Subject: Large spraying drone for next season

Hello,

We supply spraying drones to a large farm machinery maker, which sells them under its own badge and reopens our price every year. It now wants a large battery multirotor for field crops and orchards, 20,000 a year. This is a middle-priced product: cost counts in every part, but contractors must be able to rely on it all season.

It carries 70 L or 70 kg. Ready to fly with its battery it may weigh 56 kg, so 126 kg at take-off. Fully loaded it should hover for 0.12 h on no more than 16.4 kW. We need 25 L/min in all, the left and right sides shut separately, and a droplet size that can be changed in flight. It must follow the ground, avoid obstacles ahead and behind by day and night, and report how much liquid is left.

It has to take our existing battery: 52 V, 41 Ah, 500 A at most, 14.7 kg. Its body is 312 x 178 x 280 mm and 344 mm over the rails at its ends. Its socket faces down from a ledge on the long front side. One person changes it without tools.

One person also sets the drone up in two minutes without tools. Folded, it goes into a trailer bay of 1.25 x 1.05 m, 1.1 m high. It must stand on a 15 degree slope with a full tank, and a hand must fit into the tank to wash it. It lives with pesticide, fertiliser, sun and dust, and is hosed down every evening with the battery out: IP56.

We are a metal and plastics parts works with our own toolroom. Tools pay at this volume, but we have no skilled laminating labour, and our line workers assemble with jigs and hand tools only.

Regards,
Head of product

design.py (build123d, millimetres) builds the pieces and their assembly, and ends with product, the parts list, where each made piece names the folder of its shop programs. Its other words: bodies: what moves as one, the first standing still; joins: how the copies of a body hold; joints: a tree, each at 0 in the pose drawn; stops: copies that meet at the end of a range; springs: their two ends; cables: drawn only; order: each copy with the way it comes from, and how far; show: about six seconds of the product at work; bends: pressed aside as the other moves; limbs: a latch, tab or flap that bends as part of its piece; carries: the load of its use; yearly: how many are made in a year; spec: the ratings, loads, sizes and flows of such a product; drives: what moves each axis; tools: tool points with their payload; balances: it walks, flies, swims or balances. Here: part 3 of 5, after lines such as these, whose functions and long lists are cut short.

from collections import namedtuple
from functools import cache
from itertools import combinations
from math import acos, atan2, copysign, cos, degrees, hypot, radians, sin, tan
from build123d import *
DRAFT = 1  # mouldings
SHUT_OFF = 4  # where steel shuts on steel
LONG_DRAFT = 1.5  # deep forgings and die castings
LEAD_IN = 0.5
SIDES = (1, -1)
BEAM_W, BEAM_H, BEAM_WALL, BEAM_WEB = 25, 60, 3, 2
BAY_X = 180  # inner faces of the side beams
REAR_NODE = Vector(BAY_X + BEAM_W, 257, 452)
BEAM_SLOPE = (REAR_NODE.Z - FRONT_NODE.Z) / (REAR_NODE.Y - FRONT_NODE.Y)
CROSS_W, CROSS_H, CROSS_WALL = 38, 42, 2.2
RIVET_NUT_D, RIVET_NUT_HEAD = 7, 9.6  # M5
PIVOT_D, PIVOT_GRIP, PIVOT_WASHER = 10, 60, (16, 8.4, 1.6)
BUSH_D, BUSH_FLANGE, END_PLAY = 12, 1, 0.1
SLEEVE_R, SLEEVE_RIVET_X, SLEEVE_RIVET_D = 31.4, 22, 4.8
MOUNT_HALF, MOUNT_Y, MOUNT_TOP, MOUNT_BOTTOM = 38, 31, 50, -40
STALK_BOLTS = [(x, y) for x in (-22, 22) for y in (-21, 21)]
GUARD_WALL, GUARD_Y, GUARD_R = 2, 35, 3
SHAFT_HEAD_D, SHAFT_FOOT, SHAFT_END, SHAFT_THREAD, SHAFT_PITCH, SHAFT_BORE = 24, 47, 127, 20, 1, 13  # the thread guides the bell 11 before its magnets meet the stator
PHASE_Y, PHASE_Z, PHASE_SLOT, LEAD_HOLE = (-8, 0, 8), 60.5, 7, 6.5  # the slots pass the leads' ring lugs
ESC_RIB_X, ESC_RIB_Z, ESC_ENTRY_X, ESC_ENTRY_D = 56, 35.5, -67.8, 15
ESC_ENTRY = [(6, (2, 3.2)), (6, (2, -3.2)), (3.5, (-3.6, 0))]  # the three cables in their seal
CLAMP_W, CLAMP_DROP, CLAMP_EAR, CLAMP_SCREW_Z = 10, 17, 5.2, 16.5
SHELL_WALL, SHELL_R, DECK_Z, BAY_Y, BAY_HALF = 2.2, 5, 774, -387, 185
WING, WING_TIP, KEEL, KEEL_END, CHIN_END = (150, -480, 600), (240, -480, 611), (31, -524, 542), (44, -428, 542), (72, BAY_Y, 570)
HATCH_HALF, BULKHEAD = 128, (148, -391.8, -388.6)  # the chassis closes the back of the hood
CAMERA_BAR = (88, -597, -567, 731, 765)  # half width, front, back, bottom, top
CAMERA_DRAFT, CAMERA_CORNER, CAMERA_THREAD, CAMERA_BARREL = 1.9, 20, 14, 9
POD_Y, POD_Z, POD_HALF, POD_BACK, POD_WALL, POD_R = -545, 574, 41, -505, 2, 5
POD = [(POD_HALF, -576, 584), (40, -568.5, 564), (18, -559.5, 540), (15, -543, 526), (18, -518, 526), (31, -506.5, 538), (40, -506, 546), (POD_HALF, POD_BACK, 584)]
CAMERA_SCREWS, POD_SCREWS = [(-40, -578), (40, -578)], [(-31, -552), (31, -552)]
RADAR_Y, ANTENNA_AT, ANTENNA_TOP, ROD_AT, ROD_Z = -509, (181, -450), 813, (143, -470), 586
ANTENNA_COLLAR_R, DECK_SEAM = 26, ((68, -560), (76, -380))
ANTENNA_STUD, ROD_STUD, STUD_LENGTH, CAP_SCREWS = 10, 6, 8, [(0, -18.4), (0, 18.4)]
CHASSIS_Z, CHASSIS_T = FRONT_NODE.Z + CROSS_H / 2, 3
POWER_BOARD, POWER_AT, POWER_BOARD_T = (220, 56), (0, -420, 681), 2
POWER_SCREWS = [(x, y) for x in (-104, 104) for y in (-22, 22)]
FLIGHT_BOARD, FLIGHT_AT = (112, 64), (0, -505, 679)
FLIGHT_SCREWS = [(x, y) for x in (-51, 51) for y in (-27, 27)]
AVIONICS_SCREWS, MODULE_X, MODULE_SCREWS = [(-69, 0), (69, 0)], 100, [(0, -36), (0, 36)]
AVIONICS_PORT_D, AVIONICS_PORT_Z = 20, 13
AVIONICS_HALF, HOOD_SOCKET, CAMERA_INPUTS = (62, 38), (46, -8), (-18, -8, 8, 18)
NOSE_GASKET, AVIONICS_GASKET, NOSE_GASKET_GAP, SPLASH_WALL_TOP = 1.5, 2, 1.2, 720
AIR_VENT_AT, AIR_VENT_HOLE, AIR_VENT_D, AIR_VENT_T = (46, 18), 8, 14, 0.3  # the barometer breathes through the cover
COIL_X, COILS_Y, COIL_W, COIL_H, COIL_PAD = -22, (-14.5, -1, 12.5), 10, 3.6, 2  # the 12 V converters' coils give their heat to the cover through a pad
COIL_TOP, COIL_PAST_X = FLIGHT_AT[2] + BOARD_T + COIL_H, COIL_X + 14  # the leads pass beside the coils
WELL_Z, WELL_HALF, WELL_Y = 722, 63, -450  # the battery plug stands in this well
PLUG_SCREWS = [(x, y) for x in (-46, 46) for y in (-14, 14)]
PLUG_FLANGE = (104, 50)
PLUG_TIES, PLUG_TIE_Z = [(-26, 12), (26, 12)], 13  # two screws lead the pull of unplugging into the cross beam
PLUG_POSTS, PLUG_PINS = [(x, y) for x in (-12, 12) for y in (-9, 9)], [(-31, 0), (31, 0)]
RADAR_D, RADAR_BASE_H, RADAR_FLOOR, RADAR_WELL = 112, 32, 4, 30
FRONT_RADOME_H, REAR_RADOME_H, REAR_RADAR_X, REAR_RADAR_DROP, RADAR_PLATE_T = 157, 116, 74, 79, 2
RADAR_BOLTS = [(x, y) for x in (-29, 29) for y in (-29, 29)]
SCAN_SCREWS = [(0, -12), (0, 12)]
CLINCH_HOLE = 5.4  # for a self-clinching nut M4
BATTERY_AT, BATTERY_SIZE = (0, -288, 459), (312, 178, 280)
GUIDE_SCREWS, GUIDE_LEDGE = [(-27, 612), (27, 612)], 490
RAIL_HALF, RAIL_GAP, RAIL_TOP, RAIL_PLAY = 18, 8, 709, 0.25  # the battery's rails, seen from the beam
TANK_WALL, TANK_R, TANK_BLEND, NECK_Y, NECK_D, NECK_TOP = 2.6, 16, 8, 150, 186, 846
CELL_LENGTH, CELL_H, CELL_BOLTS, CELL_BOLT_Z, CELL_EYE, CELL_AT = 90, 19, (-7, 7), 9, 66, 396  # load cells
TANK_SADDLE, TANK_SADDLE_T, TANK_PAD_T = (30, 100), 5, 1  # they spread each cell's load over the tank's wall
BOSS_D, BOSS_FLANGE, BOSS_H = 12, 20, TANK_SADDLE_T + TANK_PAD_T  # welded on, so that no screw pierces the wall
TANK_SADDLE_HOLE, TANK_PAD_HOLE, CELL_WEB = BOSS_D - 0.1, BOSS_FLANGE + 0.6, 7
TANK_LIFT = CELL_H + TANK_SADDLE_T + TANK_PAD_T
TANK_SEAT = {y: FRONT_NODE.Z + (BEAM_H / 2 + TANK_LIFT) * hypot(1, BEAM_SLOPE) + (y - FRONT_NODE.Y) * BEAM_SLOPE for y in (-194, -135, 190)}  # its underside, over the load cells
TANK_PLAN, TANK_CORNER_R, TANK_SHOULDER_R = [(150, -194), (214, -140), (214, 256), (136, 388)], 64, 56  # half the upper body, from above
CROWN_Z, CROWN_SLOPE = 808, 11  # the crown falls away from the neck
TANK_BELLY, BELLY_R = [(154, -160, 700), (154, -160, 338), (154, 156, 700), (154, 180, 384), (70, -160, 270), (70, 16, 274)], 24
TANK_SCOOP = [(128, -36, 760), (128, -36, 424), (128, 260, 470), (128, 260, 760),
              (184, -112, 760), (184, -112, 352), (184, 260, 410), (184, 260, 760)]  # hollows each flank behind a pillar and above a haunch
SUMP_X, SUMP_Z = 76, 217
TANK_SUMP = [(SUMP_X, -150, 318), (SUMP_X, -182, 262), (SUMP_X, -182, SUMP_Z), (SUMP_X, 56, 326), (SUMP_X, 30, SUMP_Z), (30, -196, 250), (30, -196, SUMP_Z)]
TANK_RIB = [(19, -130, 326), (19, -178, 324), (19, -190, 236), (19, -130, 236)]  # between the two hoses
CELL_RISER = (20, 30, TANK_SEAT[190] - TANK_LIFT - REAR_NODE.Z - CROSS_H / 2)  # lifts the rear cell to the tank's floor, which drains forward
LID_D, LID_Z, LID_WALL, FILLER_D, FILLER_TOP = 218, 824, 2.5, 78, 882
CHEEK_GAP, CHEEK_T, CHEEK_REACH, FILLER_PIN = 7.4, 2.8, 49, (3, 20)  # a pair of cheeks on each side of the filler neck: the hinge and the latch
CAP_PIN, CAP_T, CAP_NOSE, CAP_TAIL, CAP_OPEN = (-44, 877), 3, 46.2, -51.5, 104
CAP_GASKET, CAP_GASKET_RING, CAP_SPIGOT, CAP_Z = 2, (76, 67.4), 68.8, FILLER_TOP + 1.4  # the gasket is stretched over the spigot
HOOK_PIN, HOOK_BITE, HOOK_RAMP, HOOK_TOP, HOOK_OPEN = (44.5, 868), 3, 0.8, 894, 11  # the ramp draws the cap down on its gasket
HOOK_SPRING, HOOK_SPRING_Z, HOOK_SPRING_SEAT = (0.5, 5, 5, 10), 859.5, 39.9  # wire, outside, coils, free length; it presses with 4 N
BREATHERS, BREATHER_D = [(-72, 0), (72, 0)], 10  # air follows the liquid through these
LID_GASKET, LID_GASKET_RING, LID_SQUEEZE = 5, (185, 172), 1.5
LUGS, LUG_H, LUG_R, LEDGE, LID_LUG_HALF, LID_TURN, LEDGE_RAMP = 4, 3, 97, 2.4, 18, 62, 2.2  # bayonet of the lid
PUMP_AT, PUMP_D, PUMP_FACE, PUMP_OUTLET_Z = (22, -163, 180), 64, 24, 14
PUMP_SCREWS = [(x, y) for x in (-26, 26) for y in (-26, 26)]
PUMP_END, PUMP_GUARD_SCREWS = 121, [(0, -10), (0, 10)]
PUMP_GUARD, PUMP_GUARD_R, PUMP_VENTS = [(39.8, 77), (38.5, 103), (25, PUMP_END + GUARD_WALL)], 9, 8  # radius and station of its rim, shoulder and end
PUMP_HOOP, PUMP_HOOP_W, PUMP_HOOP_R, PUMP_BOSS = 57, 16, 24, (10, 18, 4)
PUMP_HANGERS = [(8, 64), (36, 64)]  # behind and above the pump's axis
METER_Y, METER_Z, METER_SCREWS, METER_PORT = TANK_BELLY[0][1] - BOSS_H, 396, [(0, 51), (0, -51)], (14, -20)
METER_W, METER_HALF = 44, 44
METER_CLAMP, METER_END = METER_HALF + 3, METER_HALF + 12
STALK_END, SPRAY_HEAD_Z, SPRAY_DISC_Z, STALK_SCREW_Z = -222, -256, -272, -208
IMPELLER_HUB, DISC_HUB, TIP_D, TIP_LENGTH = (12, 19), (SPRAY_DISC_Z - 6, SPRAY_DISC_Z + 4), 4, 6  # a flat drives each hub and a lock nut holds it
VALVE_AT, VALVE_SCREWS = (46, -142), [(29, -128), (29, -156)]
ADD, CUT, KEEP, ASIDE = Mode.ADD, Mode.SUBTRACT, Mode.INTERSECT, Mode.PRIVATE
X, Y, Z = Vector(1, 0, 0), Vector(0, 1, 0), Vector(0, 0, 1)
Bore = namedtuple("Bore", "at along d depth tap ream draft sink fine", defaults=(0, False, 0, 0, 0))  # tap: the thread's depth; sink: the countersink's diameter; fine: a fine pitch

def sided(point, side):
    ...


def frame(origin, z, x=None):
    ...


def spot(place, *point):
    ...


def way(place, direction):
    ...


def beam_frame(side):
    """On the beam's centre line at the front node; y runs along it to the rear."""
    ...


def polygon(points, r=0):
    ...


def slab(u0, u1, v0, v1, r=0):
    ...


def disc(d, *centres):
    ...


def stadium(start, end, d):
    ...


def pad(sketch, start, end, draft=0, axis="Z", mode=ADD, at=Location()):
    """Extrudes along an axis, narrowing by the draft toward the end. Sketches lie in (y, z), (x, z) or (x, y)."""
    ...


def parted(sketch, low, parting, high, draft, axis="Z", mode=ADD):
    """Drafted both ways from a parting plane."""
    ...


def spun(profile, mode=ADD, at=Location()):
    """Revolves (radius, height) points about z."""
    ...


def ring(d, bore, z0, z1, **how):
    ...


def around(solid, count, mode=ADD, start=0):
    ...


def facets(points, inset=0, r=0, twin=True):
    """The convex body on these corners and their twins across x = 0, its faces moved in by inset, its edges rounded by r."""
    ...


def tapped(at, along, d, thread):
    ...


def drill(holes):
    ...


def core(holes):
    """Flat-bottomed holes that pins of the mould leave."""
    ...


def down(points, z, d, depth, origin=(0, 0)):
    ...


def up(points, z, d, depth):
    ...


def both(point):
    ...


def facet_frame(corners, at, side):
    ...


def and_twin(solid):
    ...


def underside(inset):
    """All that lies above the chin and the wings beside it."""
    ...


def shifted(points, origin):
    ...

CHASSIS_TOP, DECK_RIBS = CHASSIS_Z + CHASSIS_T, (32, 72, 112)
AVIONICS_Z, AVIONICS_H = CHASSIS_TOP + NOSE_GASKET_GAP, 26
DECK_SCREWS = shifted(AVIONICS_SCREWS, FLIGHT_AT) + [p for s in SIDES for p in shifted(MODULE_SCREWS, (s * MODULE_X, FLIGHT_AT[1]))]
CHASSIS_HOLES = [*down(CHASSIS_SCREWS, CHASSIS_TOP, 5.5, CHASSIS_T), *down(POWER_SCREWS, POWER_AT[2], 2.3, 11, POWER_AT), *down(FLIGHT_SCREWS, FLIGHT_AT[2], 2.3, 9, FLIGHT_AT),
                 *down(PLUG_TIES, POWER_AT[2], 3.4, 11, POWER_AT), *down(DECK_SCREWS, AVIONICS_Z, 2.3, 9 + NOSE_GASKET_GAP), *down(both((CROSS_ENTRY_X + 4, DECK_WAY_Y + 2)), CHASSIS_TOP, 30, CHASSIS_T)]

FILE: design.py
def make_nose_chassis(holes=True):
    half = [(168, BULKHEAD[1] + 1), (168, -480), (128, -552), (60, -560)]
    with BuildPart() as part:
        pad(polygon(half + [(-x, y) for x, y in half[::-1]], 6), CHASSIS_Z, CHASSIS_TOP, DRAFT)
        pad(disc(7, *shifted(POWER_SCREWS + PLUG_TIES, POWER_AT)), CHASSIS_TOP, POWER_AT[2], DRAFT)
        pad(disc(7, *shifted(FLIGHT_SCREWS, FLIGHT_AT)), CHASSIS_TOP, FLIGHT_AT[2], DRAFT)
        pad(disc(7, *DECK_SCREWS), CHASSIS_Z, CHASSIS_Z - 6, DRAFT)
        pad(disc(7, *shifted(AVIONICS_SCREWS, FLIGHT_AT)), CHASSIS_TOP, AVIONICS_Z, DRAFT)
        for s in SIDES:  # these walls keep what comes in beside the brackets off the boards
            wall = [(166.8, -397), (166.8, -479), (152.4, -505), (150, -503.7), (164, -478.3), (164, -397)]
            pad(polygon([(s * x, y) for x, y in wall]), CHASSIS_TOP, SPLASH_WALL_TOP, 0.6)
        width, front, back = BULKHEAD
        for end in (WELL_Z - SHELL_WALL - 0.2, CHIN_END[2]):
            add(pad(slab(-width, width, front, back), CHASSIS_Z, end, 0.55, mode=ASIDE) & underside(SHELL_WALL + 0.3))
        for x in (-36, 36):  # bear the push of the battery's plug
            pad(slab(x - 1.1, x + 1.1, POWER_AT[1] - 24, POWER_AT[1] + 24), CHASSIS_TOP, POWER_AT[2], DRAFT)
        for x in (s * rib for s in SIDES for rib in DECK_RIBS):
            pad(slab(x - 1.1, x + 1.1, -550, -435), CHASSIS_Z, CHASSIS_Z - 10, DRAFT)
        for y in (FLIGHT_AT[1] + s * (AVIONICS_HALF[1] - 1) for s in SIDES):  # keep the deck flat under the cover's gasket
            pad(slab(-DECK_RIBS[1], DECK_RIBS[1], y - 1.1, y + 1.1), CHASSIS_Z, CHASSIS_Z - 10, DRAFT)
        pad(Pos(*FLIGHT_AT[:2]) * slab(COIL_X - 1.1, COIL_X + 1.1, COILS_Y[0], COILS_Y[-1]), CHASSIS_TOP, FLIGHT_AT[2], DRAFT)  # bears the push of the converters' pad
        if holes:
            core(CHASSIS_HOLES)
    return part.part


AVIONICS_HOLES = up(AVIONICS_SCREWS, 0, 3.2, 2.5) + down([HOOD_SOCKET], AVIONICS_H, 12.2, 2) + down([AIR_VENT_AT], AVIONICS_H, AIR_VENT_HOLE, 2)
AVIONICS_PORTS = [Bore((x, 38, AVIONICS_PORT_Z), -Y, AVIONICS_PORT_D, 5) for x in (-20, 20)]


def avionics_outline(grow):
    x, y = (half + grow for half in AVIONICS_HALF)
    return slab(-x, x, -y, y, 5 + grow)


def coil_land(grow=0):
    half = COIL_W / 2 + grow
    return slab(COIL_X - half, COIL_X + half, COILS_Y[0] - half, COILS_Y[-1] + half, 2.5 + grow)


def make_avionics_cover(holes=True):
    """A well in its roof comes down on the converters' pad and squeezes it by a quarter."""
    land = COIL_TOP + 0.75 * COIL_PAD - AVIONICS_Z
    with BuildPart() as part:
        pad(avionics_outline(0), 0, AVIONICS_H, 2)
        pad(slab(-74, 74, -12, 12, 4), 0, 2.5, 2)
        for x in range(-50, 31, 10):
            pad(slab(x - 1.1, x + 1.1, -32, 32), AVIONICS_H, AVIONICS_H + 7, 2)
        pad(avionics_outline(-2), 0, AVIONICS_H - 2, 2, mode=CUT)
        pad(coil_land(2), AVIONICS_H - 2, land, 3)
        pad(coil_land(0.5), AVIONICS_H + 7, land + 2.5, 3, mode=CUT)
        if holes:
            core(AVIONICS_HOLES)
            drill(AVIONICS_PORTS)
    return part.part


def avionics_gasket_outline():
    with BuildSketch() as outline:
        add(avionics_outline(1.5))
        add(avionics_outline(-3.5), mode=CUT)
    return outline.sketch


def plug_gasket_outline():
    with BuildSketch() as outline:
        RectangleRounded(*PLUG_FLANGE, 6)
        add([slab(-38.5, 38.5, -19.5, 19.5, 10), disc(4.2, *PLUG_SCREWS)], mode=CUT)
    return outline.sketch


def bar_frame(x, y, out):
    """Half way up a drafted face of the camera bar, above a point of its foot."""
    lean, out, (_, _, _, floor, top) = tan(radians(CAMERA_DRAFT)), Vector(out).normalized(), CAMERA_BAR
    return frame(Vector(x, y, floor) + (Z - out * lean) * (top - floor) / 2, out + Z * lean)


def fisheye_frame(side):
    half, front, *_ = CAMERA_BAR
    return bar_frame(side * (half - CAMERA_CORNER / 2), front + CAMERA_CORNER / 2, (side, -1, 0))


LIGHTS, NOSE_LENS = ([bar_frame(x, CAMERA_BAR[1], -Y) for x in xs] for xs in ((-52, 52), (0,)))
FISHEYES = [fisheye_frame(s) for s in SIDES] + NOSE_LENS
CAMERA_BAR_HOLES = up(CAMERA_SCREWS, CAMERA_BAR[3], 2.3, 10)
FISHEYE_HOLES = [Bore(spot(eye, 0, 0, 1), way(eye, -Z), d, 4) for eyes, d in ((FISHEYES, CAMERA_THREAD + 0.25), (LIGHTS, 8)) for eye in eyes]

def make_camera_bar(holes=True):
    half, front, back, floor, top = CAMERA_BAR
    plan = lambda k: [(s * x, y) for s in SIDES for x, y in [(half - k, back - k), (half - k, front + CAMERA_CORNER + 0.4 * k), (half - CAMERA_CORNER - 0.4 * k, front + k)][::s]]
    with BuildPart() as part:
        pad(polygon(plan(0)), floor, top, CAMERA_DRAFT)
        chamfer(part.edges().group_by(Axis.Z)[-1], 1.5)
        pad(polygon(plan(2.2)), floor, top - 2.4, CAMERA_DRAFT, mode=CUT)
        for x, y in CAMERA_SCREWS:
            pad(disc(6.6, (x, y)), top - 2, floor, 0.6)
            pad(disc(3.4, (x, y)), top, floor + 12, 0.6, mode=CUT)
        if holes:
            core(CAMERA_BAR_HOLES)
            drill(FISHEYE_HOLES)
    return part.part


POD_HOLES, POD_LENS = [Bore((x, y, POD_Z), -Z, 2.4, 19, draft=0.6) for x, y in POD_SCREWS], facet_frame(POD[:2], (0, 555), 1)
POD_LENS_HOLE = [Bore(spot(POD_LENS, 0, 0, 1), way(POD_LENS, -Z), CAMERA_THREAD + 0.25, 4)]


def make_camera_pod(holes=True):
    """One chamfered wedge that carries the chin's keel forward."""
    with BuildPart() as part:
        add(facets(POD, 0, POD_R))
        add(facets(POD, POD_WALL, POD_R - POD_WALL) - pad(disc(5.8, *POD_SCREWS), POD_Z, KEEL[2], -0.6, mode=ASIDE), mode=CUT)
        split(bisect_by=Plane.XY.offset(POD_Z), keep=Keep.BOTTOM)
        if holes:
            core(POD_HOLES)
            drill(POD_LENS_HOLE)
    return part.part


def make_cup(d, height, wall, r, draft):
    with BuildPart() as part:
        pad(disc(d), 0, height, draft)
        fillet(part.edges().sort_by(Axis.Z)[-1], r)
        room = pad(disc(d - 2 * wall), 0, height - wall, draft, mode=ASIDE).solid()
        add(room.fillet(r - wall, [room.edges().sort_by(Axis.Z)[-1]]), mode=CUT)
    return part.part


CAP_HOLES = [Bore((x, y, 0), Z, 1.8, 14, draft=0.6) for x, y in CAP_SCREWS]


def make_antenna_cap(holes=True):
    d, height, wall, draft = 43, ANTENNA_TOP - DECK_Z, 1.8, 2
    with BuildPart() as part:
        for x, y in CAP_SCREWS:
            pad(stadium((x, y), (x, 1.4 * y), 4.6), 0, height, -0.6)  # posts for the screws
        pad(disc(d - wall), 0, height - wall + 0.2, draft, mode=KEEP)
        add(make_cup(d, height, wall, 4, draft))
        spun([(20.5, 0), (ANTENNA_COLLAR_R, 0), (ANTENNA_COLLAR_R - 0.04, 1.8), (20.5, 2.4)])
        if holes:
            core(CAP_HOLES)
    return part.part


# ---------------------------------------------------------------- radars

RADOME_WALL, RADOME_SCREW_Z, RADOME_COLLAR_R = 2, 5, RADAR_D / 2 + 0.7
RADOME_SEAL_Z = 8  # the O-ring's step
RADAR_SPIGOT_R = RADAR_D / 2 - RADOME_WALL - 0.15
RADAR_BASE_HOLES = [*[tapped((x, y, 0), Z, 4, 7) for x, y in RADAR_BOLTS], *up(SCAN_SCREWS, -RADAR_WELL, 3.4, 4), *up([(0, 0)], -RADAR_WELL, LEAD_HOLE, 4),
                    *[tapped((s * RADAR_SPIGOT_R, 0, RADAR_BASE_H + RADOME_SCREW_Z), X * -s, 3, 7) for s in SIDES]]


def make_radar_base(machined=True):
    r, h, step = RADAR_D / 2, RADAR_BASE_H, RADAR_BASE_H + RADOME_SEAL_Z
    with BuildPart() as part:
        spun([(0, -RADAR_WELL), (26, -RADAR_WELL), (28, 2 - RADAR_WELL), (29, 0), (r + 1, 0), (r + 0.8, 11), (r + 0.3, 11.5), (r, h), (RADAR_SPIGOT_R, h), (RADAR_SPIGOT_R - 0.15, step),
              (r - 3.7, step), (r - 3.75, step + 3), (r - 5.3, step + 3), (r - 5.8, RADAR_FLOOR), (26.5, RADAR_FLOOR), (25.5, 3 - RADAR_WELL), (0, 3 - RADAR_WELL)])
        if machined:
            drill(RADAR_BASE_HOLES)
    return part.part


RADOME_HOLES = [Bore((s * RADOME_COLLAR_R, 0, RADOME_SCREW_Z), X * -s, 3.4, 4) for s in SIDES]
STAY_HOLE = down([(0, 0)], REAR_RADOME_H, 2.3, 9)


def make_radome(height, holes=True):
    with BuildPart() as part:
        add(make_cup(RADAR_D, height, RADOME_WALL, 7, 0.9))
        spun([(RADAR_D / 2 - 1, 0), (RADOME_COLLAR_R, 0), (RADOME_COLLAR_R - 0.15, 10), (RADAR_D / 2 - 1, 11.5)])
        pad(disc(RADAR_D - 2 * RADOME_WALL + 1.2), 0, 2, 20, mode=CUT)  # lead-in for the O-ring
        if height == REAR_RADOME_H:
            pad(disc(6.4), height - 1, height - 11, DRAFT)
        if holes:
            drill(RADOME_HOLES)
            if height == REAR_RADOME_H:
                core(STAY_HOLE)
    return part.part


RADAR_EYE = (0, REAR_RADAR_DROP - CLAMP_DROP)


def radar_plate_outline():
    with BuildSketch() as outline:
        add(polygon([(-38, -38), (38, -38), (38, 36), (8, 68), (-8, 68), (-38, 36)], 7))
        add([disc(60), disc(4.5, *RADAR_BOLTS), disc(CLINCH_HOLE, RADAR_EYE)], mode=CUT)
    return outline.sketch


def radar_stay_outline():
    with BuildSketch() as outline:
        add(slab(-8, 8, -8, RADAR_EYE[1] + 6, 5))
        add([disc(3.2), disc(CLINCH_HOLE, RADAR_EYE)], mode=CUT)
    return outline.sketch


# ---------------------------------------------------------------- tank

def tank_top(inset):
    """A rounded body under a shallow crown; its floor follows the side beams."""
    slope, lift = radians(CROWN_SLOPE), inset * hypot(1, BEAM_SLOPE)
    crown = lambda r: CROWN_Z - inset / cos(slope) - (r - NECK_D / 2) * tan(slope)
    knee, floor = max(TANK_SEAT), min(TANK_SEAT.values())
    with BuildSketch() as plan:
        add(polygon([(s * x, y) for s in SIDES for x, y in TANK_PLAN[::s]]))
        if inset:
            offset(amount=-inset)
        fillet(plan.vertices(), TANK_CORNER_R - inset)
    with BuildSketch() as side:
        add(polygon([(-300, floor + lift - (300 + knee) * BEAM_SLOPE), (knee + (inset - lift) / BEAM_SLOPE, floor + inset), (500, floor + inset), (500, 900), (-300, 900)]))
        fillet(side.vertices().filter_by_position(Axis.X, 0, 400), TANK_CORNER_R - inset)
    with BuildPart() as top:
        pad(plan.sketch, floor - 10, 900)
        spun([(0, 400), (450, 400), (450, crown(450)), (50, crown(50)), (0, crown(50))], KEEP, Pos(0, NECK_Y, 0) * Rot(0, 0, 90))
        fillet(top.faces().filter_by(GeomType.CONE).edges().filter_by(lambda edge: edge.bounding_box().max.Z < CROWN_Z), TANK_SHOULDER_R - inset)
        pad(side.sketch, -300, 300, axis="X", mode=KEEP)
        fillet(top.faces().filter_by(lambda face: face.normal_at().Z < -0.5).edges().filter_by(lambda edge: edge.length < 400), TANK_R - inset)
    return top.part


def tank_belly(inset):
    with BuildPart() as belly:
        add(facets(TANK_BELLY, inset, BELLY_R - inset))
        for scoop in and_twin(facets(TANK_SCOOP, -inset, BELLY_R + inset, twin=False)):
            add(scoop, mode=CUT)
            fillet(belly.edges(Select.NEW), TANK_R - inset)
    return belly.part


@cache
def tank_body(inset, top=NECK_TOP):
    bulges = [tank_belly(inset), *[facets(corners, inset, TANK_R - inset) for corners in (TANK_SUMP, TANK_RIB)]]
    with BuildPart() as body:
        add(tank_top(inset))
        for bulge in (*bulges, pad(disc(NECK_D - 1.82 * inset, (0, NECK_Y)), 780, top, mode=ASIDE)):
            add(bulge)
            fillet(body.edges(Select.NEW), TANK_BLEND + inset)
    return body.part


def cell_frames():
    """Two load cells on the side beams, one on the rear cross beam; y points to the loaded end."""
    return [*[beam_frame(s) * Pos(0, CELL_AT, BEAM_H / 2) * Rot(0, 0, 180) for s in SIDES], Pos(0, REAR_NODE.Y, REAR_NODE.Z + CROSS_H / 2 + CELL_RISER[2])]


@cache
def tank_bosses():
    """Three over the load cells, four for the pumps, two for the flowmeter."""
    cells = [frame(spot(c, 0, CELL_EYE, TANK_LIFT), way(c, -Z)) for c in cell_frames()]
    pumps = [frame((s * SUMP_X, PUMP_AT[1] + y, PUMP_AT[2] + z), X * s) for s in SIDES for y, z in PUMP_HANGERS]
    return cells + pumps + [frame((x, METER_Y + BOSS_H, METER_Z + z), -Y) for x, z in METER_SCREWS]


def neck_lugs():
    """Four beads draw the lid's lugs down a ramp; the blow pin that sizes the neck presses them solid, as it would a thread.
    Only the two that face the mould's halves carry a stop, so none is undercut."""
    z, back = LID_Z + LUG_H, -LID_LUG_HALF - LEDGE
    under = [(back, z), (LID_LUG_HALF, z), (2 * LID_LUG_HALF, z + LEDGE_RAMP)]
    with BuildPart() as lugs:
        around(pad(polygon(under + [(y, z + LEDGE) for y, z in under[::-1]]), 70, 100, axis="X", mode=ASIDE), LUGS)
        around(pad(slab(back, -LID_LUG_HALF, LID_Z, z), 70, 100, axis="X", mode=ASIDE), 2)
        ring(2 * LUG_R, NECK_D - 2, LID_Z, NECK_TOP, mode=KEEP)
    return [Pos(0, NECK_Y, 0) * lug for lug in lugs.solids()]


TANK_HOLES = [Bore((0, PUMP_AT[1], 214), Z, 25, 10)]


def make_tank():
    with BuildPart() as part:
        add(tank_body(0))
        add(tank_body(TANK_WALL), mode=CUT)
        add(neck_lugs())
        drill(TANK_HOLES)
    return part.part


LID_ROOF = NECK_TOP + LID_GASKET - LID_SQUEEZE
LID_TOP = LID_ROOF + LID_WALL
DOME_Z = LID_TOP + 8
LID_HOLES = down(BREATHERS, DOME_Z, BREATHER_D, LID_WALL)


def pin_hole(at, d, half):
    return Bore((at[0], -half, at[1]), Y, d, 2 * half + 1)


LID_DRILLED = [pin_hole(at, FILLER_PIN[0] - 0.1, CHEEK_GAP + CHEEK_T) for at in (CAP_PIN, HOOK_PIN)]


def lid_lugs(z0, z1, outside):
    with BuildPart() as lugs:
        around(pad(slab(80, 110, -LID_LUG_HALF, LID_LUG_HALF), z0, z1, mode=ASIDE), LUGS)
        ring(2 * outside, NECK_D + 0.6, z0, z1, mode=KEEP)
    return lugs.solids()


def lug_windows():
    """The mould forms each lug through a slot in the roof."""
    z, inner, outer = LID_Z + LUG_H, NECK_D / 2 + 0.1, LUG_R + 0.6
    with BuildPart() as windows:
        around(pad(slab(80, 110, -LID_LUG_HALF - 0.2, LID_LUG_HALF + 0.2), z, LID_TOP, -SHUT_OFF, mode=ASIDE), LUGS)
        spun([(inner, z), (outer, z), (outer + 0.3, LID_TOP), (inner - 1.35, LID_TOP)], KEEP)
    return windows.solids()


def make_tank_lid(holes=True):
    r, neck, filler = LID_D / 2, LUG_R + 0.5, FILLER_D / 2
    with BuildPart() as part:
        spun([(neck, LID_Z), (neck + 2.4, LID_Z), (neck + 2.7, LID_ROOF), (r - 5.5, LID_ROOF), (r - 5, LID_Z), (r - 2.4, LID_Z), (r - 3, LID_TOP - 1.5), (r - 4.5, LID_TOP),
              (filler + 0.8, LID_TOP), (filler, FILLER_TOP), (filler - 3, FILLER_TOP), (filler - 2.3, LID_ROOF), (neck - 0.2, LID_ROOF)])
        around(pad(slab(r - 4, r - 0.8, -9, 9), LID_Z, LID_TOP - 2, LONG_DRAFT, mode=ASIDE), 12)  # grips
        for s in SIDES:
            around(pad(slab(filler - 2.2, CHEEK_REACH, s * (CHEEK_GAP - 0.2), s * (CHEEK_GAP + CHEEK_T)), LID_TOP, FILLER_TOP - 0.4, 0.6, mode=ASIDE), 2)
        pad(slab(filler - 1, HOOK_SPRING_SEAT + 1.4, -4, 4), LID_TOP, HOOK_SPRING_Z + 3, 0.6)  # a cradle for the latch's spring
        pad(stadium((0, HOOK_SPRING_Z), (0, FILLER_TOP), HOOK_SPRING[1] + 0.1), HOOK_SPRING_SEAT, HOOK_SPRING_SEAT + 2, axis="X", mode=CUT)
        ring(LID_GASKET_RING[1] + 3.5, LID_GASKET_RING[1], LID_ROOF - 3, LID_ROOF)  # the gasket is stretched over it
        add(lid_lugs(LID_Z, LID_Z + LUG_H, neck + 1))
        add(lug_windows(), mode=CUT)
        pad(disc(22, *BREATHERS), LID_TOP, DOME_Z, 10)
        pad(disc(17, *BREATHERS), LID_ROOF, DOME_Z - LID_WALL, 10, mode=CUT)
        if holes:
            core(LID_HOLES)
            drill(LID_DRILLED)
    return part.part


def washer_outline(d, bore):
    with BuildSketch() as outline:
        Circle(d / 2)
        Circle(bore / 2, mode=CUT)
    return outline.sketch


RISER_HOLES = down([(0, y) for y in CELL_BOLTS], CELL_RISER[2], 5.5, CELL_RISER[2] + 1)


def make_cell_riser():
    with BuildPart() as part:
        with BuildSketch():
            Rectangle(*CELL_RISER[:2])
        extrude(amount=CELL_RISER[2])
        drill(RISER_HOLES)
    return part.part


def tank_saddle_outline(hole):
    with BuildSketch() as outline:
        RectangleRounded(*TANK_SADDLE, 8)
        Circle(hole / 2, mode=CUT)
    return outline.sketch


CAP_HALF, HOOK_BACK = CHEEK_GAP - 0.3, CAP_NOSE + 0.2
FILLER_CAP_HOLES = [pin_hole(CAP_PIN, FILLER_PIN[0] + 0.1, CAP_HALF)]


def make_filler_cap(holes=True):
    """Hinged between the neck's cheeks; open, the heels of its ears rest on the neck."""
    r, (x, z), spigot, top = FILLER_D / 2 - 1, CAP_PIN, CAP_SPIGOT / 2, CAP_Z + CAP_T
    with BuildSketch() as plan:
        add([disc(2 * r), slab(CAP_TAIL, CAP_NOSE, -CAP_HALF, CAP_HALF)])
    with BuildPart() as part:
        pad(plan.sketch, CAP_Z, top, DRAFT)
        spun([(r - 3, top), (r - 0.6, top), (r - 1.2, top + 1), (r - 2.4, top + 1)])
        spun([(spigot - 2.2, CAP_Z), (spigot + 0.05, CAP_Z), (spigot, CAP_Z - 2.5), (spigot - 0.7, CAP_Z - 4), (spigot - 2, CAP_Z - 4)])  # carries the gasket
        for s in SIDES:
            pad(slab(CAP_TAIL, x + 3, s * (CAP_HALF - CHEEK_T), s * CAP_HALF), CAP_Z, z - 3.4, 0.6)
        if holes:
            drill(FILLER_CAP_HOLES)
    return part.part


def make_filler_latch():
    """The cap's nose clicks in under its hook, which stands right over the pin; a thumb on the tab or the tail frees it.
    Its finger stops on the neck when it is shut, its toe on the spring's cradle when it is open."""
    (x, z), hook, foot, back, neck = HOOK_PIN, CAP_Z + CAP_T, LID_TOP + 1.5, HOOK_BACK + 3, FILLER_D / 2 + 0.1
    with BuildSketch() as side:
        add(polygon([(x - 0.4, foot), (back, foot), (back, hook + 1), (back + 3, HOOK_TOP - 1.5), (back + 2, HOOK_TOP), (back - 0.5, HOOK_TOP), (CAP_NOSE - HOOK_BITE, hook + 1.6),
                     (CAP_NOSE - HOOK_BITE, hook + HOOK_RAMP), (CAP_NOSE - HOOK_BITE + 2 * HOOK_RAMP, hook), (HOOK_BACK, hook), (HOOK_BACK, foot + 2), (x - 0.4, foot + 2)]))
        add([disc(8, HOOK_PIN), slab(neck, back - 1, z + 10, z + 12.4)])
        fillet(side.vertices().filter_by(lambda v: abs(v.X - HOOK_BACK) < 0.01 and v.Y < hook - 1), 0.8)
    with BuildPart() as part:
        parted(side.sketch, -CAP_HALF, 0, CAP_HALF, 0.6, "Y")
        pad(disc(HOOK_SPRING[1] - 2 * HOOK_SPRING[0] - 0.2, (0, HOOK_SPRING_Z)), HOOK_BACK + 1, HOOK_BACK - 2, 3, "X")  # seats the spring
        parted(disc(FILLER_PIN[0] + 0.05, HOOK_PIN), -CAP_HALF, 0, CAP_HALF, -0.6, "Y", CUT)
    return part.part


# ---------------------------------------------------------------- pumps: z runs out along the pump, x to the outlet

VOLUTE_BORE, PUMP_INLET_D, HOSE_D, BARB_D, BARB_END = 56, 22, 12, 10, 52
VOLUTE_HOLES = [Bore((x, y, PUMP_FACE), -Z, 2.4, 10, draft=0.6) for x, y in PUMP_SCREWS]


def outlet_pin(reach=0):
    return pad(disc(7.6 + reach * 0.02, (0, PUMP_OUTLET_Z)), BARB_END + reach, 22, 0.573, "X", ASIDE)


def make_volute(holes=True):
    r = VOLUTE_BORE / 2
    with BuildPart() as part:
        spun([(0, -10), (PUMP_INLET_D / 2 - 0.8, -10), (PUMP_INLET_D / 2 - 0.25, -9), (PUMP_INLET_D / 2 - 0.1, 5), (r + 0.5, 5), (r + 2.4, 7), (r + 2.8, PUMP_OUTLET_Z), (r + 2.6, PUMP_FACE), (0, PUMP_FACE)])
        pad(disc(7.4, *PUMP_SCREWS), PUMP_OUTLET_Z, PUMP_FACE, DRAFT)
        around(pad(slab(r + 1, 34.5, -1.4, 1.4), PUMP_OUTLET_Z, PUMP_FACE, DRAFT, mode=ASIDE), 4, start=45)
        spun([(0, 20), (BARB_D / 2 + 1, 20), (BARB_D / 2 + 1, 38), (BARB_D / 2, 39), (BARB_D / 2, 46), (BARB_D / 2 + 0.8, 46.5), (BARB_D / 2, BARB_END), (0, BARB_END)], at=frame((0, 0, PUMP_OUTLET_Z), X))
        spun([(0, -10), (8, -10), (8.3, 7.6), (r - 0.3, 7.6), (r, PUMP_FACE), (0, PUMP_FACE)], CUT)
        pad(polygon([(22.4, 5), (27.6, 5), (26.6, 9), (24, 7.2)]), 7, 19, DRAFT)  # cutwater
        add(outlet_pin(), mode=CUT)
        if holes:
            core(VOLUTE_HOLES)
    return part.part


def d_shaft(d):
    with BuildSketch() as sketch:
        Circle(d / 2)
        add(slab(d / 2 - 0.45, d, -d, d), mode=CUT)
    return sketch.sketch


def make_impeller():
    with BuildPart() as part:
        pad(disc(43), 19, 17, DRAFT)
        pad(disc(10), 17, 12, DRAFT)
        with BuildSketch(mode=ASIDE) as vane:
            with BuildLine():
                ThreePointArc((7.7, -1.6), (13.3, -5.1), (16, -12))
                Line((16, -12), (17.5, -11.5))
                ThreePointArc((17.5, -11.5), (14.5, -4), (8, 0))
                Line((8, 0), (7.7, -1.6))
            make_face()
        around(pad(vane.sketch, 17, 8.4, 0.6, mode=ASIDE), 6)
        pad(d_shaft(5.15), *IMPELLER_HUB, mode=CUT)
    return part.part


PUMP_GUARD_RIM, PUMP_GUARD_END = PUMP_GUARD[0][1], PUMP_GUARD[-1][1]
PUMP_GUARD_HOLES = up(PUMP_GUARD_SCREWS, PUMP_END, 4.5, GUARD_WALL)


def pump_guard_body(inset):
    with BuildSketch() as section:
        add(polygon([(s * r, z) for s in SIDES for r, z in [(PUMP_GUARD[0][0], PUMP_GUARD_RIM - 15), *PUMP_GUARD[1:]][::s]]))
        if inset:
            offset(amount=-inset)
        fillet(section.vertices(), PUMP_GUARD_R - inset)
        split(bisect_by=Plane.YZ)
    return revolve(Plane.XZ * section.sketch, Axis.Z, mode=ASIDE)


def pump_hoop(inset):
    """Runs from the guard's end up and back over the motor."""
    with BuildPart() as hoop:
        pad(slab(-PUMP_HOOP_W / 2 - 2 - inset, PUMP_HOOP_W / 2 + 2 + inset, 0, PUMP_HOOP + 2 - inset), PUMP_GUARD_RIM, PUMP_GUARD_END - inset, SHUT_OFF)
        fillet(hoop.edges().group_by(Axis.Z)[-1].sort_by(Axis.Y)[-1], PUMP_HOOP_R - inset)
    return hoop.part


def pump_guard_gap():
    """The mould reaches the hoop through the drum."""
    return pad(slab(-PUMP_HOOP_W / 2 - 2.5, PUMP_HOOP_W / 2 + 2.5, 0, PUMP_HOOP - 13), PUMP_GUARD_RIM, PUMP_GUARD_END - 3, SHUT_OFF, mode=ASIDE)


def make_pump_guard(holes=True):
    """A ribbed drum with vents in its shoulder, a boss round its screws and a hoop over the top; y points up."""
    (rim, _), (shoulder, z), _ = PUMP_GUARD
    x, y, height = PUMP_BOSS
    vent = pad(slab(25, 35.5, -7.5, 7.5, 3), PUMP_GUARD_END, z - 2, SHUT_OFF, mode=ASIDE)
    rib = facets([(r, s * w, h) for s in SIDES for r, w, h in ((rim + 2, 1.1, PUMP_GUARD_RIM), (shoulder + 2.3, 0.8, z), (26, 0.6, PUMP_END), (26, 1.1, PUMP_GUARD_RIM))], twin=False)
    with BuildPart() as part:
        add(pump_guard_body(0))
        around(rib, PUMP_VENTS, start=180 / PUMP_VENTS)
        add(pump_guard_body(GUARD_WALL), mode=CUT)
        add([pump_guard_gap(), *[Rot(0, 0, 90 + 360 * k / PUMP_VENTS) * vent for k in range(1, PUMP_VENTS)]], mode=CUT)
        add(pump_hoop(0) - pump_hoop(3) - pump_guard_body(GUARD_WALL / 2))
        pad(slab(-x, x, -y, y, 6), PUMP_GUARD_END - 1, PUMP_GUARD_END + height, 3)
        pad(slab(1.8 - x, x - 1.8, 1.8 - y, y - 1.8, 4.2), PUMP_GUARD_END + height, PUMP_GUARD_END, 3, mode=CUT)
        split(bisect_by=Plane.XY.offset(PUMP_GUARD_RIM), keep=Keep.TOP)
        if holes:
            core(PUMP_GUARD_HOLES)
    return part.part


PUMP_BRACKET_W = 16
PUMP_BRACKET_HOLES = [Bore((0, y, z), X, 5.5, 3) for y, z in PUMP_HANGERS]
PUMP_CLAMP_Z = -PUMP_D / 2 - 9
PUMP_CLAMP_HOLES = [Bore((PUMP_BRACKET_W / 2, -5, PUMP_CLAMP_Z), Y, 4.5, 4.5), Bore((PUMP_BRACKET_W / 2, 5, PUMP_CLAMP_Z), -Y, 4.5, 4.5)]


def mirrored(holes, side):
    return [hole._replace(at=sided(hole.at, side), along=sided(hole.along, side)) for hole in holes]


def make_pump_bracket(side, holes=True):
    with BuildPart() as part:
        pad(polygon([(-26, 20), (30, 14), (46, 56), (46, 73), (-8, 73), (-26, 56)], 4), 0, 3, DRAFT, "X")
        pad(disc(PUMP_D + 7), 0, PUMP_BRACKET_W, 0.6, "X")
        for rib in ([(-24, 22), (-21.6, 22), (-21.6, 54), (-24, 54)], [(20.8, 22), (23.2, 22), (23.2, 70), (20.8, 70)]):
            pad(polygon(rib), 3, PUMP_BRACKET_W, 0.6, "X")
        pad(slab(-4.8, 4.8, PUMP_CLAMP_Z - 6, -PUMP_D / 2), 0, PUMP_BRACKET_W, 0.6, "X")
        pad(disc(PUMP_D - 0.6), PUMP_BRACKET_W, 0, 0.6, "X", CUT)
        pad(slab(-1.2, 1.2, -60, 0), PUMP_BRACKET_W, 0, 0.6, "X", CUT)
        if holes:
            pad(disc(PUMP_D), 0, PUMP_BRACKET_W, axis="X", mode=CUT)
            core(PUMP_BRACKET_HOLES)
            drill(PUMP_CLAMP_HOLES)
        if side < 0:
            mirror(about=Plane.YZ, mode=Mode.REPLACE)
    return part.part


# ---------------------------------------------------------------- atomizers, under the rear motors

SPRAY_MOTOR_D = 42
STALK_DRILLED = down(STALK_BOLTS, MOUNT_BOTTOM, 4.5, 4)
STALK_HOLES = [*[Bore((x, -1.5, z), Y, 3.4, 3) for x, z in VALVE_SCREWS], *[Bore((0, s * 25, STALK_SCREW_Z), Y * -s, 3.4, 5) for s in SIDES]]


def stalk_room(reach=0):
    r = SPRAY_MOTOR_D / 2 + 0.14
    return revolve(Plane.XZ * polygon([(0, MOUNT_BOTTOM - 3), (11.5, MOUNT_BOTTOM - 3), (11.8, -64), (15.6, -70), (17.6, -170), (r, -195), (r + 0.3, STALK_END), (r + 0.3 + reach / 50, STALK_END - reach - 1), (0, STALK_END - reach - 1)]), Axis.Z, mode=ASIDE)


def make_stalk(holes=True):
    with BuildPart() as part:
        spun([(0, MOUNT_BOTTOM - 1), (14, MOUNT_BOTTOM - 1), (14.2, -62), (18, -68), (20, -169), (23.6, -194), (23.8, STALK_END + 0.6), (21, STALK_END), (0, STALK_END)])
        parted(slab(-28, 28, MOUNT_BOTTOM - 3.6, MOUNT_BOTTOM), -27, 0, 27, 0.55, "Y")
        parted(polygon([(15, -95), (34.5, -118), (34.5, -166), (18, -190)]), -1.5, 0, 1.5, DRAFT, "Y")  # carries the valve
        parted(polygon([(-12, -55), (-30, -55), (-30, -51), (-36, -51), (-36, -67), (-30, -67), (-30, -62), (-12, -62)]), -2, 0, 2, DRAFT, "Y")  # cleat for a stowing strap
        add(stalk_room(), mode=CUT)
        if holes:
            drill(STALK_DRILLED + STALK_HOLES)
    return part.part


SPRAY_FEED = (15, 0)
SPRAY_HEAD_HOLES = [*down(SCAN_SCREWS, SPRAY_HEAD_Z, 3.4, 2.5), *down([(0, 0)], SPRAY_HEAD_Z, 9, 2.5), *down([SPRAY_FEED], SPRAY_HEAD_Z, 7, 2.5)]


def make_spray_head(holes=True):
    """A cup round the motor's foot and a shroud over the disc."""
    z = SPRAY_HEAD_Z
    with BuildPart() as part:
        spun([(0, z), (26, z), (39.1, z - 13), (39.2, z - 16), (37, z - 16), (36.8, z - 14), (25, z - 2.5), (0, z - 2.5)])
        spun([(21.1, z - 1), (23.6, z - 1), (23.3, z + 20), (21.4, z + 20)])
        if holes:
            core(SPRAY_HEAD_HOLES)
    return part.part


def make_spray_disc():
    z = SPRAY_DISC_Z
    with BuildPart() as part:
        spun([(0, z + 4), (5, z + 4), (5.2, z - 4), (36, z - 4), (36, z - 6), (16, z - 6), (15, z - 22), (13.4, z - 22), (13, z - 6), (0, z - 6)])
        around(pad(slab(18, 30, -0.6, 0.6), z - 4, z - 1, DRAFT, mode=ASIDE), 18)  # liquid runs out between these ribs
        around(pad(slab(32.5, 35, -0.7, 0.7), z - 4, z - 1, DRAFT, mode=ASIDE), 36, start=5)  # and breaks on these teeth
        pad(d_shaft(5.15), z - 4, z + 4, mode=CUT)
        pad(disc(5.3), z - 6, z - 4, mode=CUT)
    return part.part


# ---------------------------------------------------------------- bought parts

@cache
def make_screw(standard, d, length):
    with BuildPart() as part:
        if standard == "ISO4762":
            r, h = {3: 2.75, 4: 3.5, 5: 4.25, 6: 5}[d], d
            head = [(r, 0), (r, 0.9 * h), (0.9 * r, h)]
        else:
            r, h = 0.95 * d, (0.55 if standard == "ISO7380" else 0.83) * d
            head = [(r, 0), (r, 0.3 * h), (0.8 * r, 0.72 * h), (0.5 * r, h)]
        spun([(0, -length), (0.38 * d, -length), (d / 2, 0.12 * d - length), (d / 2, 0), *head, (0, h)])
        with BuildSketch(Plane.XY.offset(h)):
            RegularPolygon(0.4 * d, 6)
        extrude(amount=-0.55 * h, mode=CUT)
    return part.part


@cache
def make_nut(d, flats, height, collar=0):
    with BuildPart() as part:
        with BuildSketch():
            RegularPolygon(flats / 2, 6, major_radius=False)
        extrude(amount=height)
        if collar:
            pad(disc(0.94 * flats), height, height + collar, 15)
        pad(disc(d), 0, height + collar, mode=CUT)
    return part.part


def make_shaft_nut():
    """DIN 981, KM 4."""
    with BuildPart() as part:
        ring(32, SHAFT_THREAD, 0, 6)
        around(pad(slab(14, 17, -2, 2), 0, 6, mode=ASIDE), 4, CUT)
    return part.part


def make_clinch_nut():
    with BuildPart() as part:
        ring(7.9, 4, 0, 2)
        ring(CLINCH_HOLE, 4, -0.9, 0)
    return part.part


def make_shoulder_screw(d, grip, thread, tail):
    """ISO 7379."""
    with BuildPart() as part:
        spun([(0, -grip - tail), (thread / 2, -grip - tail), (thread / 2, -grip), (d / 2 - 0.015, -grip), (d / 2 - 0.015, 0), (d / 2 + 3, 0), (d / 2 + 3, d - 3.6), (d / 2 + 2.4, d - 3), (0, d - 3)])
        with BuildSketch(Plane.XY.offset(d - 3)):
            RegularPolygon(d / 4, 6, major_radius=False)
        extrude(amount=-4, mode=CUT)
    return part.part


def make_blind_rivet():  # drawn without its bulb
    r = SLEEVE_RIVET_D / 2 + 0.05
    with BuildPart() as part:
        spun([(0, -8), (r, -8), (r, 0), (4.75, 0), (4.2, 0.9), (1.4, 1.5), (1.4, 0.5), (0, 0.5)])
    return part.part


def make_bush():
    with BuildPart() as part:
        ring(BUSH_D + 0.02, PIVOT_D + 0.03, -11, 0)
        ring(18, PIVOT_D + 0.03, 0, BUSH_FLANGE)
    return part.part


def make_rod(d, length, edge=0.3):
    with BuildPart() as part:
        pad(disc(d), 0, length)
        chamfer(part.edges().filter_by(GeomType.CIRCLE), edge)
    return part.part


def make_battery():
    (w, d, h), guide = BATTERY_SIZE, GUIDE_LEDGE - BATTERY_AT[2]
    plug_y, plug_z = POWER_AT[1] - BATTERY_AT[1], WELL_Z - BATTERY_AT[2]
    with BuildPart() as part:
        pad(slab(2 - w / 2, w / 2 - 2, 2 - d / 2, d / 2 - 2, 8), 4, h)
        pad(slab(-w / 2, w / 2, -d / 2, d / 2, 9), 4, 14)
        pad(slab(-w / 2, w / 2, -d / 2, d / 2, 9), h - 40, h)
        for s in SIDES:
            pad(slab(s * (w / 2 - 4), s * (BAY_X - RAIL_GAP), -RAIL_HALF, RAIL_HALF, 2), guide, RAIL_TOP - BATTERY_AT[2])
            for k in SIDES:  # corner bumpers
                pad(slab(s * (w / 2 - 40), s * (w / 2 + 2), k * (d / 2 - 30), k * (d / 2 + 2), 6), 0, 26)
        for x in (-100, -50, 0, 50, 100):  # flutes and the mouths of three cooling ducts
            for k in SIDES:
                pad(slab(x - 9, x + 9, 24, h - 60, 4), k * d / 2, k * (d / 2 - (4 if x % 100 else 8)), axis="Y", mode=CUT)
        for x in [s * x for s in SIDES for x in range(96, 145, 8)]:
            pad(slab(x - 1.5, x + 1.5, -70, 70), h, h + 5)
        pad(polygon([(-88, h), (-62, h + 22), (62, h + 22), (88, h), (72, h), (56, h + 14), (-56, h + 14), (-72, h)]), -14, 14, axis="Y")
        pad(slab(-56, 56, -45, 45, 8), h - 14, h, mode=CUT)
        pad(slab(-57, 57, plug_y - 24, 10 - d / 2, 8), plug_z + 6, plug_z + 44)
        core(up(shifted(PLUG_POSTS, (0, plug_y)), plug_z + 6, 12, 24) + up(shifted(PLUG_PINS, (0, plug_y)), plug_z + 6, 7.2, 32))
    return part.part


PLUG_THREADS = down(PLUG_SCREWS, WELL_Z - POWER_AT[2] - SHELL_WALL - NOSE_GASKET_GAP, 4, 9)


def make_battery_plug():
    top = WELL_Z - POWER_AT[2]
    with BuildPart() as part:
        x, y = (size / 2 for size in PLUG_FLANGE)
        pad(slab(-x, x, -y, y, 6), top - 14, top - SHELL_WALL - NOSE_GASKET_GAP)
        pad(slab(-38.5, 38.5, -19.5, 19.5, 10), POWER_BOARD_T, top + 4)
        pad(disc(12, *PLUG_POSTS), top, top + 27)
        pad(disc(7, *PLUG_PINS), top, top + 34)
        chamfer(part.edges().filter_by(GeomType.CIRCLE).filter_by_position(Axis.Z, top + 20, top + 40), 2)
        core(PLUG_THREADS + up(PLUG_TIES, 0, 3.4, PLUG_TIE_Z) + up(PLUG_TIES, PLUG_TIE_Z, 6.5, top))
    return part.part


def make_module(inputs=()):
    with BuildPart() as part:
        pad(slab(-10, 10, -41, 41, 3), 0, 2.5)
        pad(slab(-24, 24, -30, 30, 4), 0, 20)
        for x in range(-18, 19, 6):
            pad(slab(x - 1, x + 1, -26, 26), 20, 24)
        for x in inputs:
            pad(disc(6, (x, 12)), -30, -34, axis="Y")
        core(up(MODULE_SCREWS, 0, 3.2, 3))
    return part.part


def make_camera():
    with BuildPart() as part:
        spun([(0, -CAMERA_BARREL), (CAMERA_THREAD / 2, -CAMERA_BARREL), (CAMERA_THREAD / 2, 0), (10, 0), (10, 2.5), (7, 3), (4, 5), (0, 5.6)])
    return part.part


def make_down_lamp():
    with BuildPart() as part:
        spun([(0, -4), (7.95, -4), (7.95, 8), (0, 8)])
    return part.part

def make_rod_antenna():
    with BuildPart() as part:
        spun([(0, -STUD_LENGTH), (ROD_STUD / 2, -STUD_LENGTH), (ROD_STUD / 2, 0), (6, 0), (5, 12), (4, 62), (2.5, 65), (0, 65)])
    return part.part


def make_satellite_antenna():
    with BuildPart() as part:
        add(make_rod(30, 33, 2))
        pad(disc(ANTENNA_STUD), -STUD_LENGTH, 0)
    return part.part


SCAN_TOP = 32
SCAN_STATOR_THREADS, SCAN_ROTOR_THREADS = up(SCAN_SCREWS, 0, 3, 7), down(SCAN_SCREWS, SCAN_TOP, 3, 8)


def make_scan_stator():
    with BuildPart() as part:
        ring(42, 7, 0, 9)
        ring(34, 7, 9, 22)
        core(SCAN_STATOR_THREADS)
    return part.part


def make_scan_rotor():
    with BuildPart() as part:
        ring(44, 7, 9.2, SCAN_TOP)
        pad(disc(34.1), 9, 22.1, mode=CUT)
        core(SCAN_ROTOR_THREADS)
    return part.part


def make_radar_array(radome):
    with BuildPart() as part:
        pad(disc(44), 0, 2.5)
        pad(slab(-42, 42, -5, 5, 2), 2.5, radome + 8)
        core(up(SCAN_SCREWS, 0, 3.4, 3))
    return part.part


def make_lamp():
    with BuildPart() as part:
        pad(slab(-38, 38, -57, -19, 8), -22, 4, axis="Y")
        for x in range(-30, 31, 6):
            pad(slab(x - 1, x + 1, -53, -23), 4, 18, axis="Y")
        pad(slab(-12, 12, -7, 7, 2), -21, 6)
        pad(polygon([(-27, -21), (-27, -19), (-8, -11), (4, -11), (4, -21)]), -32, 32, axis="X")  # visor
        pad(slab(-34, 34, -53, -23, 5), -22, -20, axis="Y", mode=CUT)
        pad(disc(10, *[(x, z) for x in range(-26, 27, 13) for z in (-45, -31)]), -20, -16, 30, "Y", CUT)
        core([Bore((-12, 0, 0), X, 4.5, 24)])
    return part.part


def make_load_cell():
    with BuildPart() as part:
        pad(polygon([(-13, 0), (15, 0), (15, 2), (CELL_LENGTH - 13, 2), (CELL_LENGTH - 13, CELL_H), (CELL_EYE - 11, CELL_H), (CELL_EYE - 11, CELL_H - 2), (-13, CELL_H - 2)]), -10, 10, axis="X")
        pad(stadium((27, 9.5), (43, 9.5), 9), -10, 10, axis="X", mode=CUT)
        bolts = [(0, y) for y in CELL_BOLTS]
        core(up(bolts + [(0, CELL_EYE)], 0, 5.5, CELL_H))
        core(up(bolts, CELL_BOLT_Z, 9.5, CELL_H) + up([(0, CELL_EYE)], 0, 9.5, CELL_H - CELL_WEB))
    return part.part


def make_weld_boss():
    with BuildPart() as part:
        spun([(2.5, 0), (BOSS_FLANGE / 2, 0), (BOSS_FLANGE / 2, TANK_PAD_T), (BOSS_D / 2, TANK_PAD_T), (BOSS_D / 2, BOSS_H - LEAD_IN), (BOSS_D / 2 - LEAD_IN, BOSS_H), (2.5, BOSS_H)])
    return part.part


def make_beam_nut():  # drawn without its fold
    r, head = RIVET_NUT_D / 2, RIVET_NUT_HEAD / 2
    with BuildPart() as part:
        spun([(2.8, -0.1), (head - 0.1, -0.1), (r, r - head), (r, -10.6), (r - 0.4, -11), (2.5, -11), (2.5, -5), (2.8, -5)])
    return part.part


SOCKET_THREAD, SOCKET_LENGTH, LEAD_PLUG_LENGTH = 12, 9, 26  # keyed M12 x 1 connectors, IEC 61076-2
PUMP_SOCKET, METER_SOCKET, LEVEL_SOCKET = frame((PUMP_D / 2, 0, 44), X), frame((METER_W / 2, -18, -12), X), frame((0, -18, 23.5), -Y)


def lead_socket(place):
    pad(disc(SOCKET_THREAD), -3, SOCKET_LENGTH, at=place)
    pad(d_shaft(8.2), 2, SOCKET_LENGTH, mode=CUT, at=place)


def make_hood_socket():
    with BuildPart() as part:
        spun([(0, -8), (6, -8), (6, -2), (8, -2), (8, 0), (0, 0)])
        lead_socket(Location())
    return part.part


def make_lead_plug():
    with BuildPart() as part:
        spun([(SOCKET_THREAD / 2, 2), (7.3, 2), (7.3, 12), (6, 13), (5.6, 20), (4, LEAD_PLUG_LENGTH), (0, LEAD_PLUG_LENGTH), (0, SOCKET_LENGTH), (SOCKET_THREAD / 2, SOCKET_LENGTH)])
    return part.part


def make_strainer():
    with BuildPart() as part:
        spun([(0, -46), (20, -46), (22, -44), (22, -26), (18, -26), (18, 30), (16, 34), (10, 34), (10, 44), (0, 44)])
        around(pad(slab(20, 25, -3, 3), -44, -28, mode=ASIDE), 8)
        pad(disc(34), -PUMP_AT[0], PUMP_AT[0], axis="X")
        pad(disc(PUMP_INLET_D), -PUMP_AT[0], PUMP_AT[0], axis="X", mode=CUT)
        pad(disc(16), -40, 44, mode=CUT)
        lead_socket(LEVEL_SOCKET)
    return part.part


PUMP_THREADS = down(PUMP_GUARD_SCREWS, PUMP_END, 4, 8)


def make_pump_drive():
    r = PUMP_D / 2
    with BuildPart() as part:
        spun([(0, 19.6), (VOLUTE_BORE / 2 - 0.1, 19.6), (VOLUTE_BORE / 2 - 0.1, 20.6), (26.5, 20.6), (26.5, 23.2), (VOLUTE_BORE / 2 - 0.1, 23.2), (VOLUTE_BORE / 2 - 0.1, PUMP_FACE),
              (r, PUMP_FACE), (r, 96), (r - 4, 100), (r - 6, 114), (18, PUMP_END), (0, PUMP_END)])
        pad(slab(-31, 31, -31, 31, 5), PUMP_FACE, PUMP_FACE + 2.5)
        around(pad(slab(r - 3, r + 1, -2, 2), 76, 100, mode=ASIDE), 16, CUT)
        lead_socket(PUMP_SOCKET)
        core(up(PUMP_SCREWS, PUMP_FACE, 3.2, 3) + PUMP_THREADS)
        spun([(0, 19), (2.55, 19), (2.55, 25.9), (13, 25.9), (13, 52.1), (0, 52.1)], CUT)
    return part.part


def shaft_end(nut, collar):
    pad(disc(TIP_D), nut - TIP_LENGTH, nut + 0.3)
    pad(d_shaft(5), nut + 0.3, collar)
    pad(disc(8), collar, collar + 0.5)


def make_pump_magnet():
    with BuildPart() as part:
        shaft_end(*IMPELLER_HUB)
        spun([(0, 19), (2.5, 19), (2.5, 26), (12.5, 26), (12.5, 52), (0, 52)])
    return part.part


SEAL_SQUEEZE = 0.45  # of the grommets that keep water out


def make_grommet(hole, bore, length, squeeze=0.2):
    with BuildPart() as part:
        ring(hole + 2 * squeeze, bore, -length, 0)
        ring(1.14 * hole, bore, 0, 1.5)
    return part.part


def make_slot_grommet(width, centres, length, openings, squeeze=0.2):
    ends = (-centres / 2, 0), (centres / 2, 0)
    with BuildPart() as part:
        pad(stadium(*ends, width + 2 * squeeze), -length, 0)
        pad(stadium(*ends, width + 2.4), 0, 1.5)
        pad(openings, -length, 1.5, mode=CUT)
    return part.part


def make_lead_seal():
    return make_slot_grommet(PHASE_SLOT, PHASE_Y[-1] - PHASE_Y[0], 3.5, disc(5, *[(y, 0) for y in PHASE_Y]), SEAL_SQUEEZE)


def make_cable_seal():
    with BuildPart() as part:
        add(make_grommet(ESC_ENTRY_D, 0, 4, SEAL_SQUEEZE))
        for d, at in ESC_ENTRY:
            pad(disc(d - 0.2, at), -4, 2, mode=CUT)
    return part.part


def make_breather():
    with BuildPart() as part:
        add(make_grommet(BREATHER_D, 7, 3))
        spun([(3.5, -3), (4.5, -3), (1.5, -13), (0.5, -13)])
    return part.part


def make_hose_clamp():
    with BuildPart() as part:
        ring(HOSE_D + 1.3, HOSE_D + 0.1, 0, 5.5)
        pad(slab(HOSE_D / 2 + 0.2, HOSE_D / 2 + 3, -2, 2), 0, 5.5)
    return part.part


def make_o_ring(bore, cord):
    with BuildPart() as part:
        Torus((bore + cord) / 2, cord / 2)
    return part.part


def make_flowmeter():
    with BuildPart() as part:
        pad(slab(-12, 12, -METER_END - 2, METER_END + 2, 4), 0, -3, axis="Y")
        pad(slab(-METER_W / 2, METER_W / 2, -METER_HALF, METER_HALF, 5), -3, -30, 2, "Y")
        pad(slab(4 - METER_W / 2, METER_W / 2 - 4, 6 - METER_HALF, METER_HALF - 6, 4), -30, -33, 20, "Y")  # cover of its electronics
        pad(disc(BARB_D, *both(METER_PORT)), -METER_END, METER_END)
        pad(disc(7, *both(METER_PORT)), -METER_END, METER_END, mode=CUT)
        lead_socket(METER_SOCKET)
        core([Bore((x, 0, z), -Y, 5.5, 3) for x, z in METER_SCREWS])
    return part.part


SPRAY_INLET_Z = -229
SPRAY_MOTOR_THREADS = up(SCAN_SCREWS, SPRAY_HEAD_Z, 3, 8) + [Bore((0, s * SPRAY_MOTOR_D / 2, STALK_SCREW_Z), Y * -s, 3, 8) for s in SIDES]


def make_spray_motor():
    with BuildPart() as part:
        pad(disc(SPRAY_MOTOR_D), SPRAY_HEAD_Z, -198)
        pad(disc(52), SPRAY_INLET_Z - 6, STALK_END)
        pad(disc(BARB_D + 1, (0, SPRAY_INLET_Z)), 20, VALVE_AT[0] + 6, axis="X")  # an elbow under the valve
        pad(disc(BARB_D, (VALVE_AT[0], 0)), SPRAY_INLET_Z, SPRAY_INLET_Z + 20)
        pad(disc(HOSE_D + 2, (VALVE_AT[0], 0)), SPRAY_INLET_Z + 7, SPRAY_INLET_Z + 10)
        core(up([(VALVE_AT[0], 0)], SPRAY_INLET_Z, 6, 20))
        core([Bore((VALVE_AT[0] + 3.5, 0, SPRAY_INLET_Z), -X, 7, 35.5), *up([SPRAY_FEED], SPRAY_HEAD_Z, 6.5, 31)])
        core(SPRAY_MOTOR_THREADS)
        spun([(0, SPRAY_HEAD_Z), (2.55, SPRAY_HEAD_Z), (2.55, -244.1), (10, -244.1), (10, -205.9), (0, -205.9)], CUT)
    return part.part


def make_spray_rotor():
    with BuildPart() as part:
        shaft_end(*DISC_HUB)
        spun([(0, SPRAY_DISC_Z + 4), (2.5, SPRAY_DISC_Z + 4), (2.5, -244), (9.5, -244), (9.5, -206), (0, -206)])
    return part.part


VALVE_THREADS = [Bore((u, 1.5, v), Y, 3, 7.5) for u, v in VALVE_SCREWS]
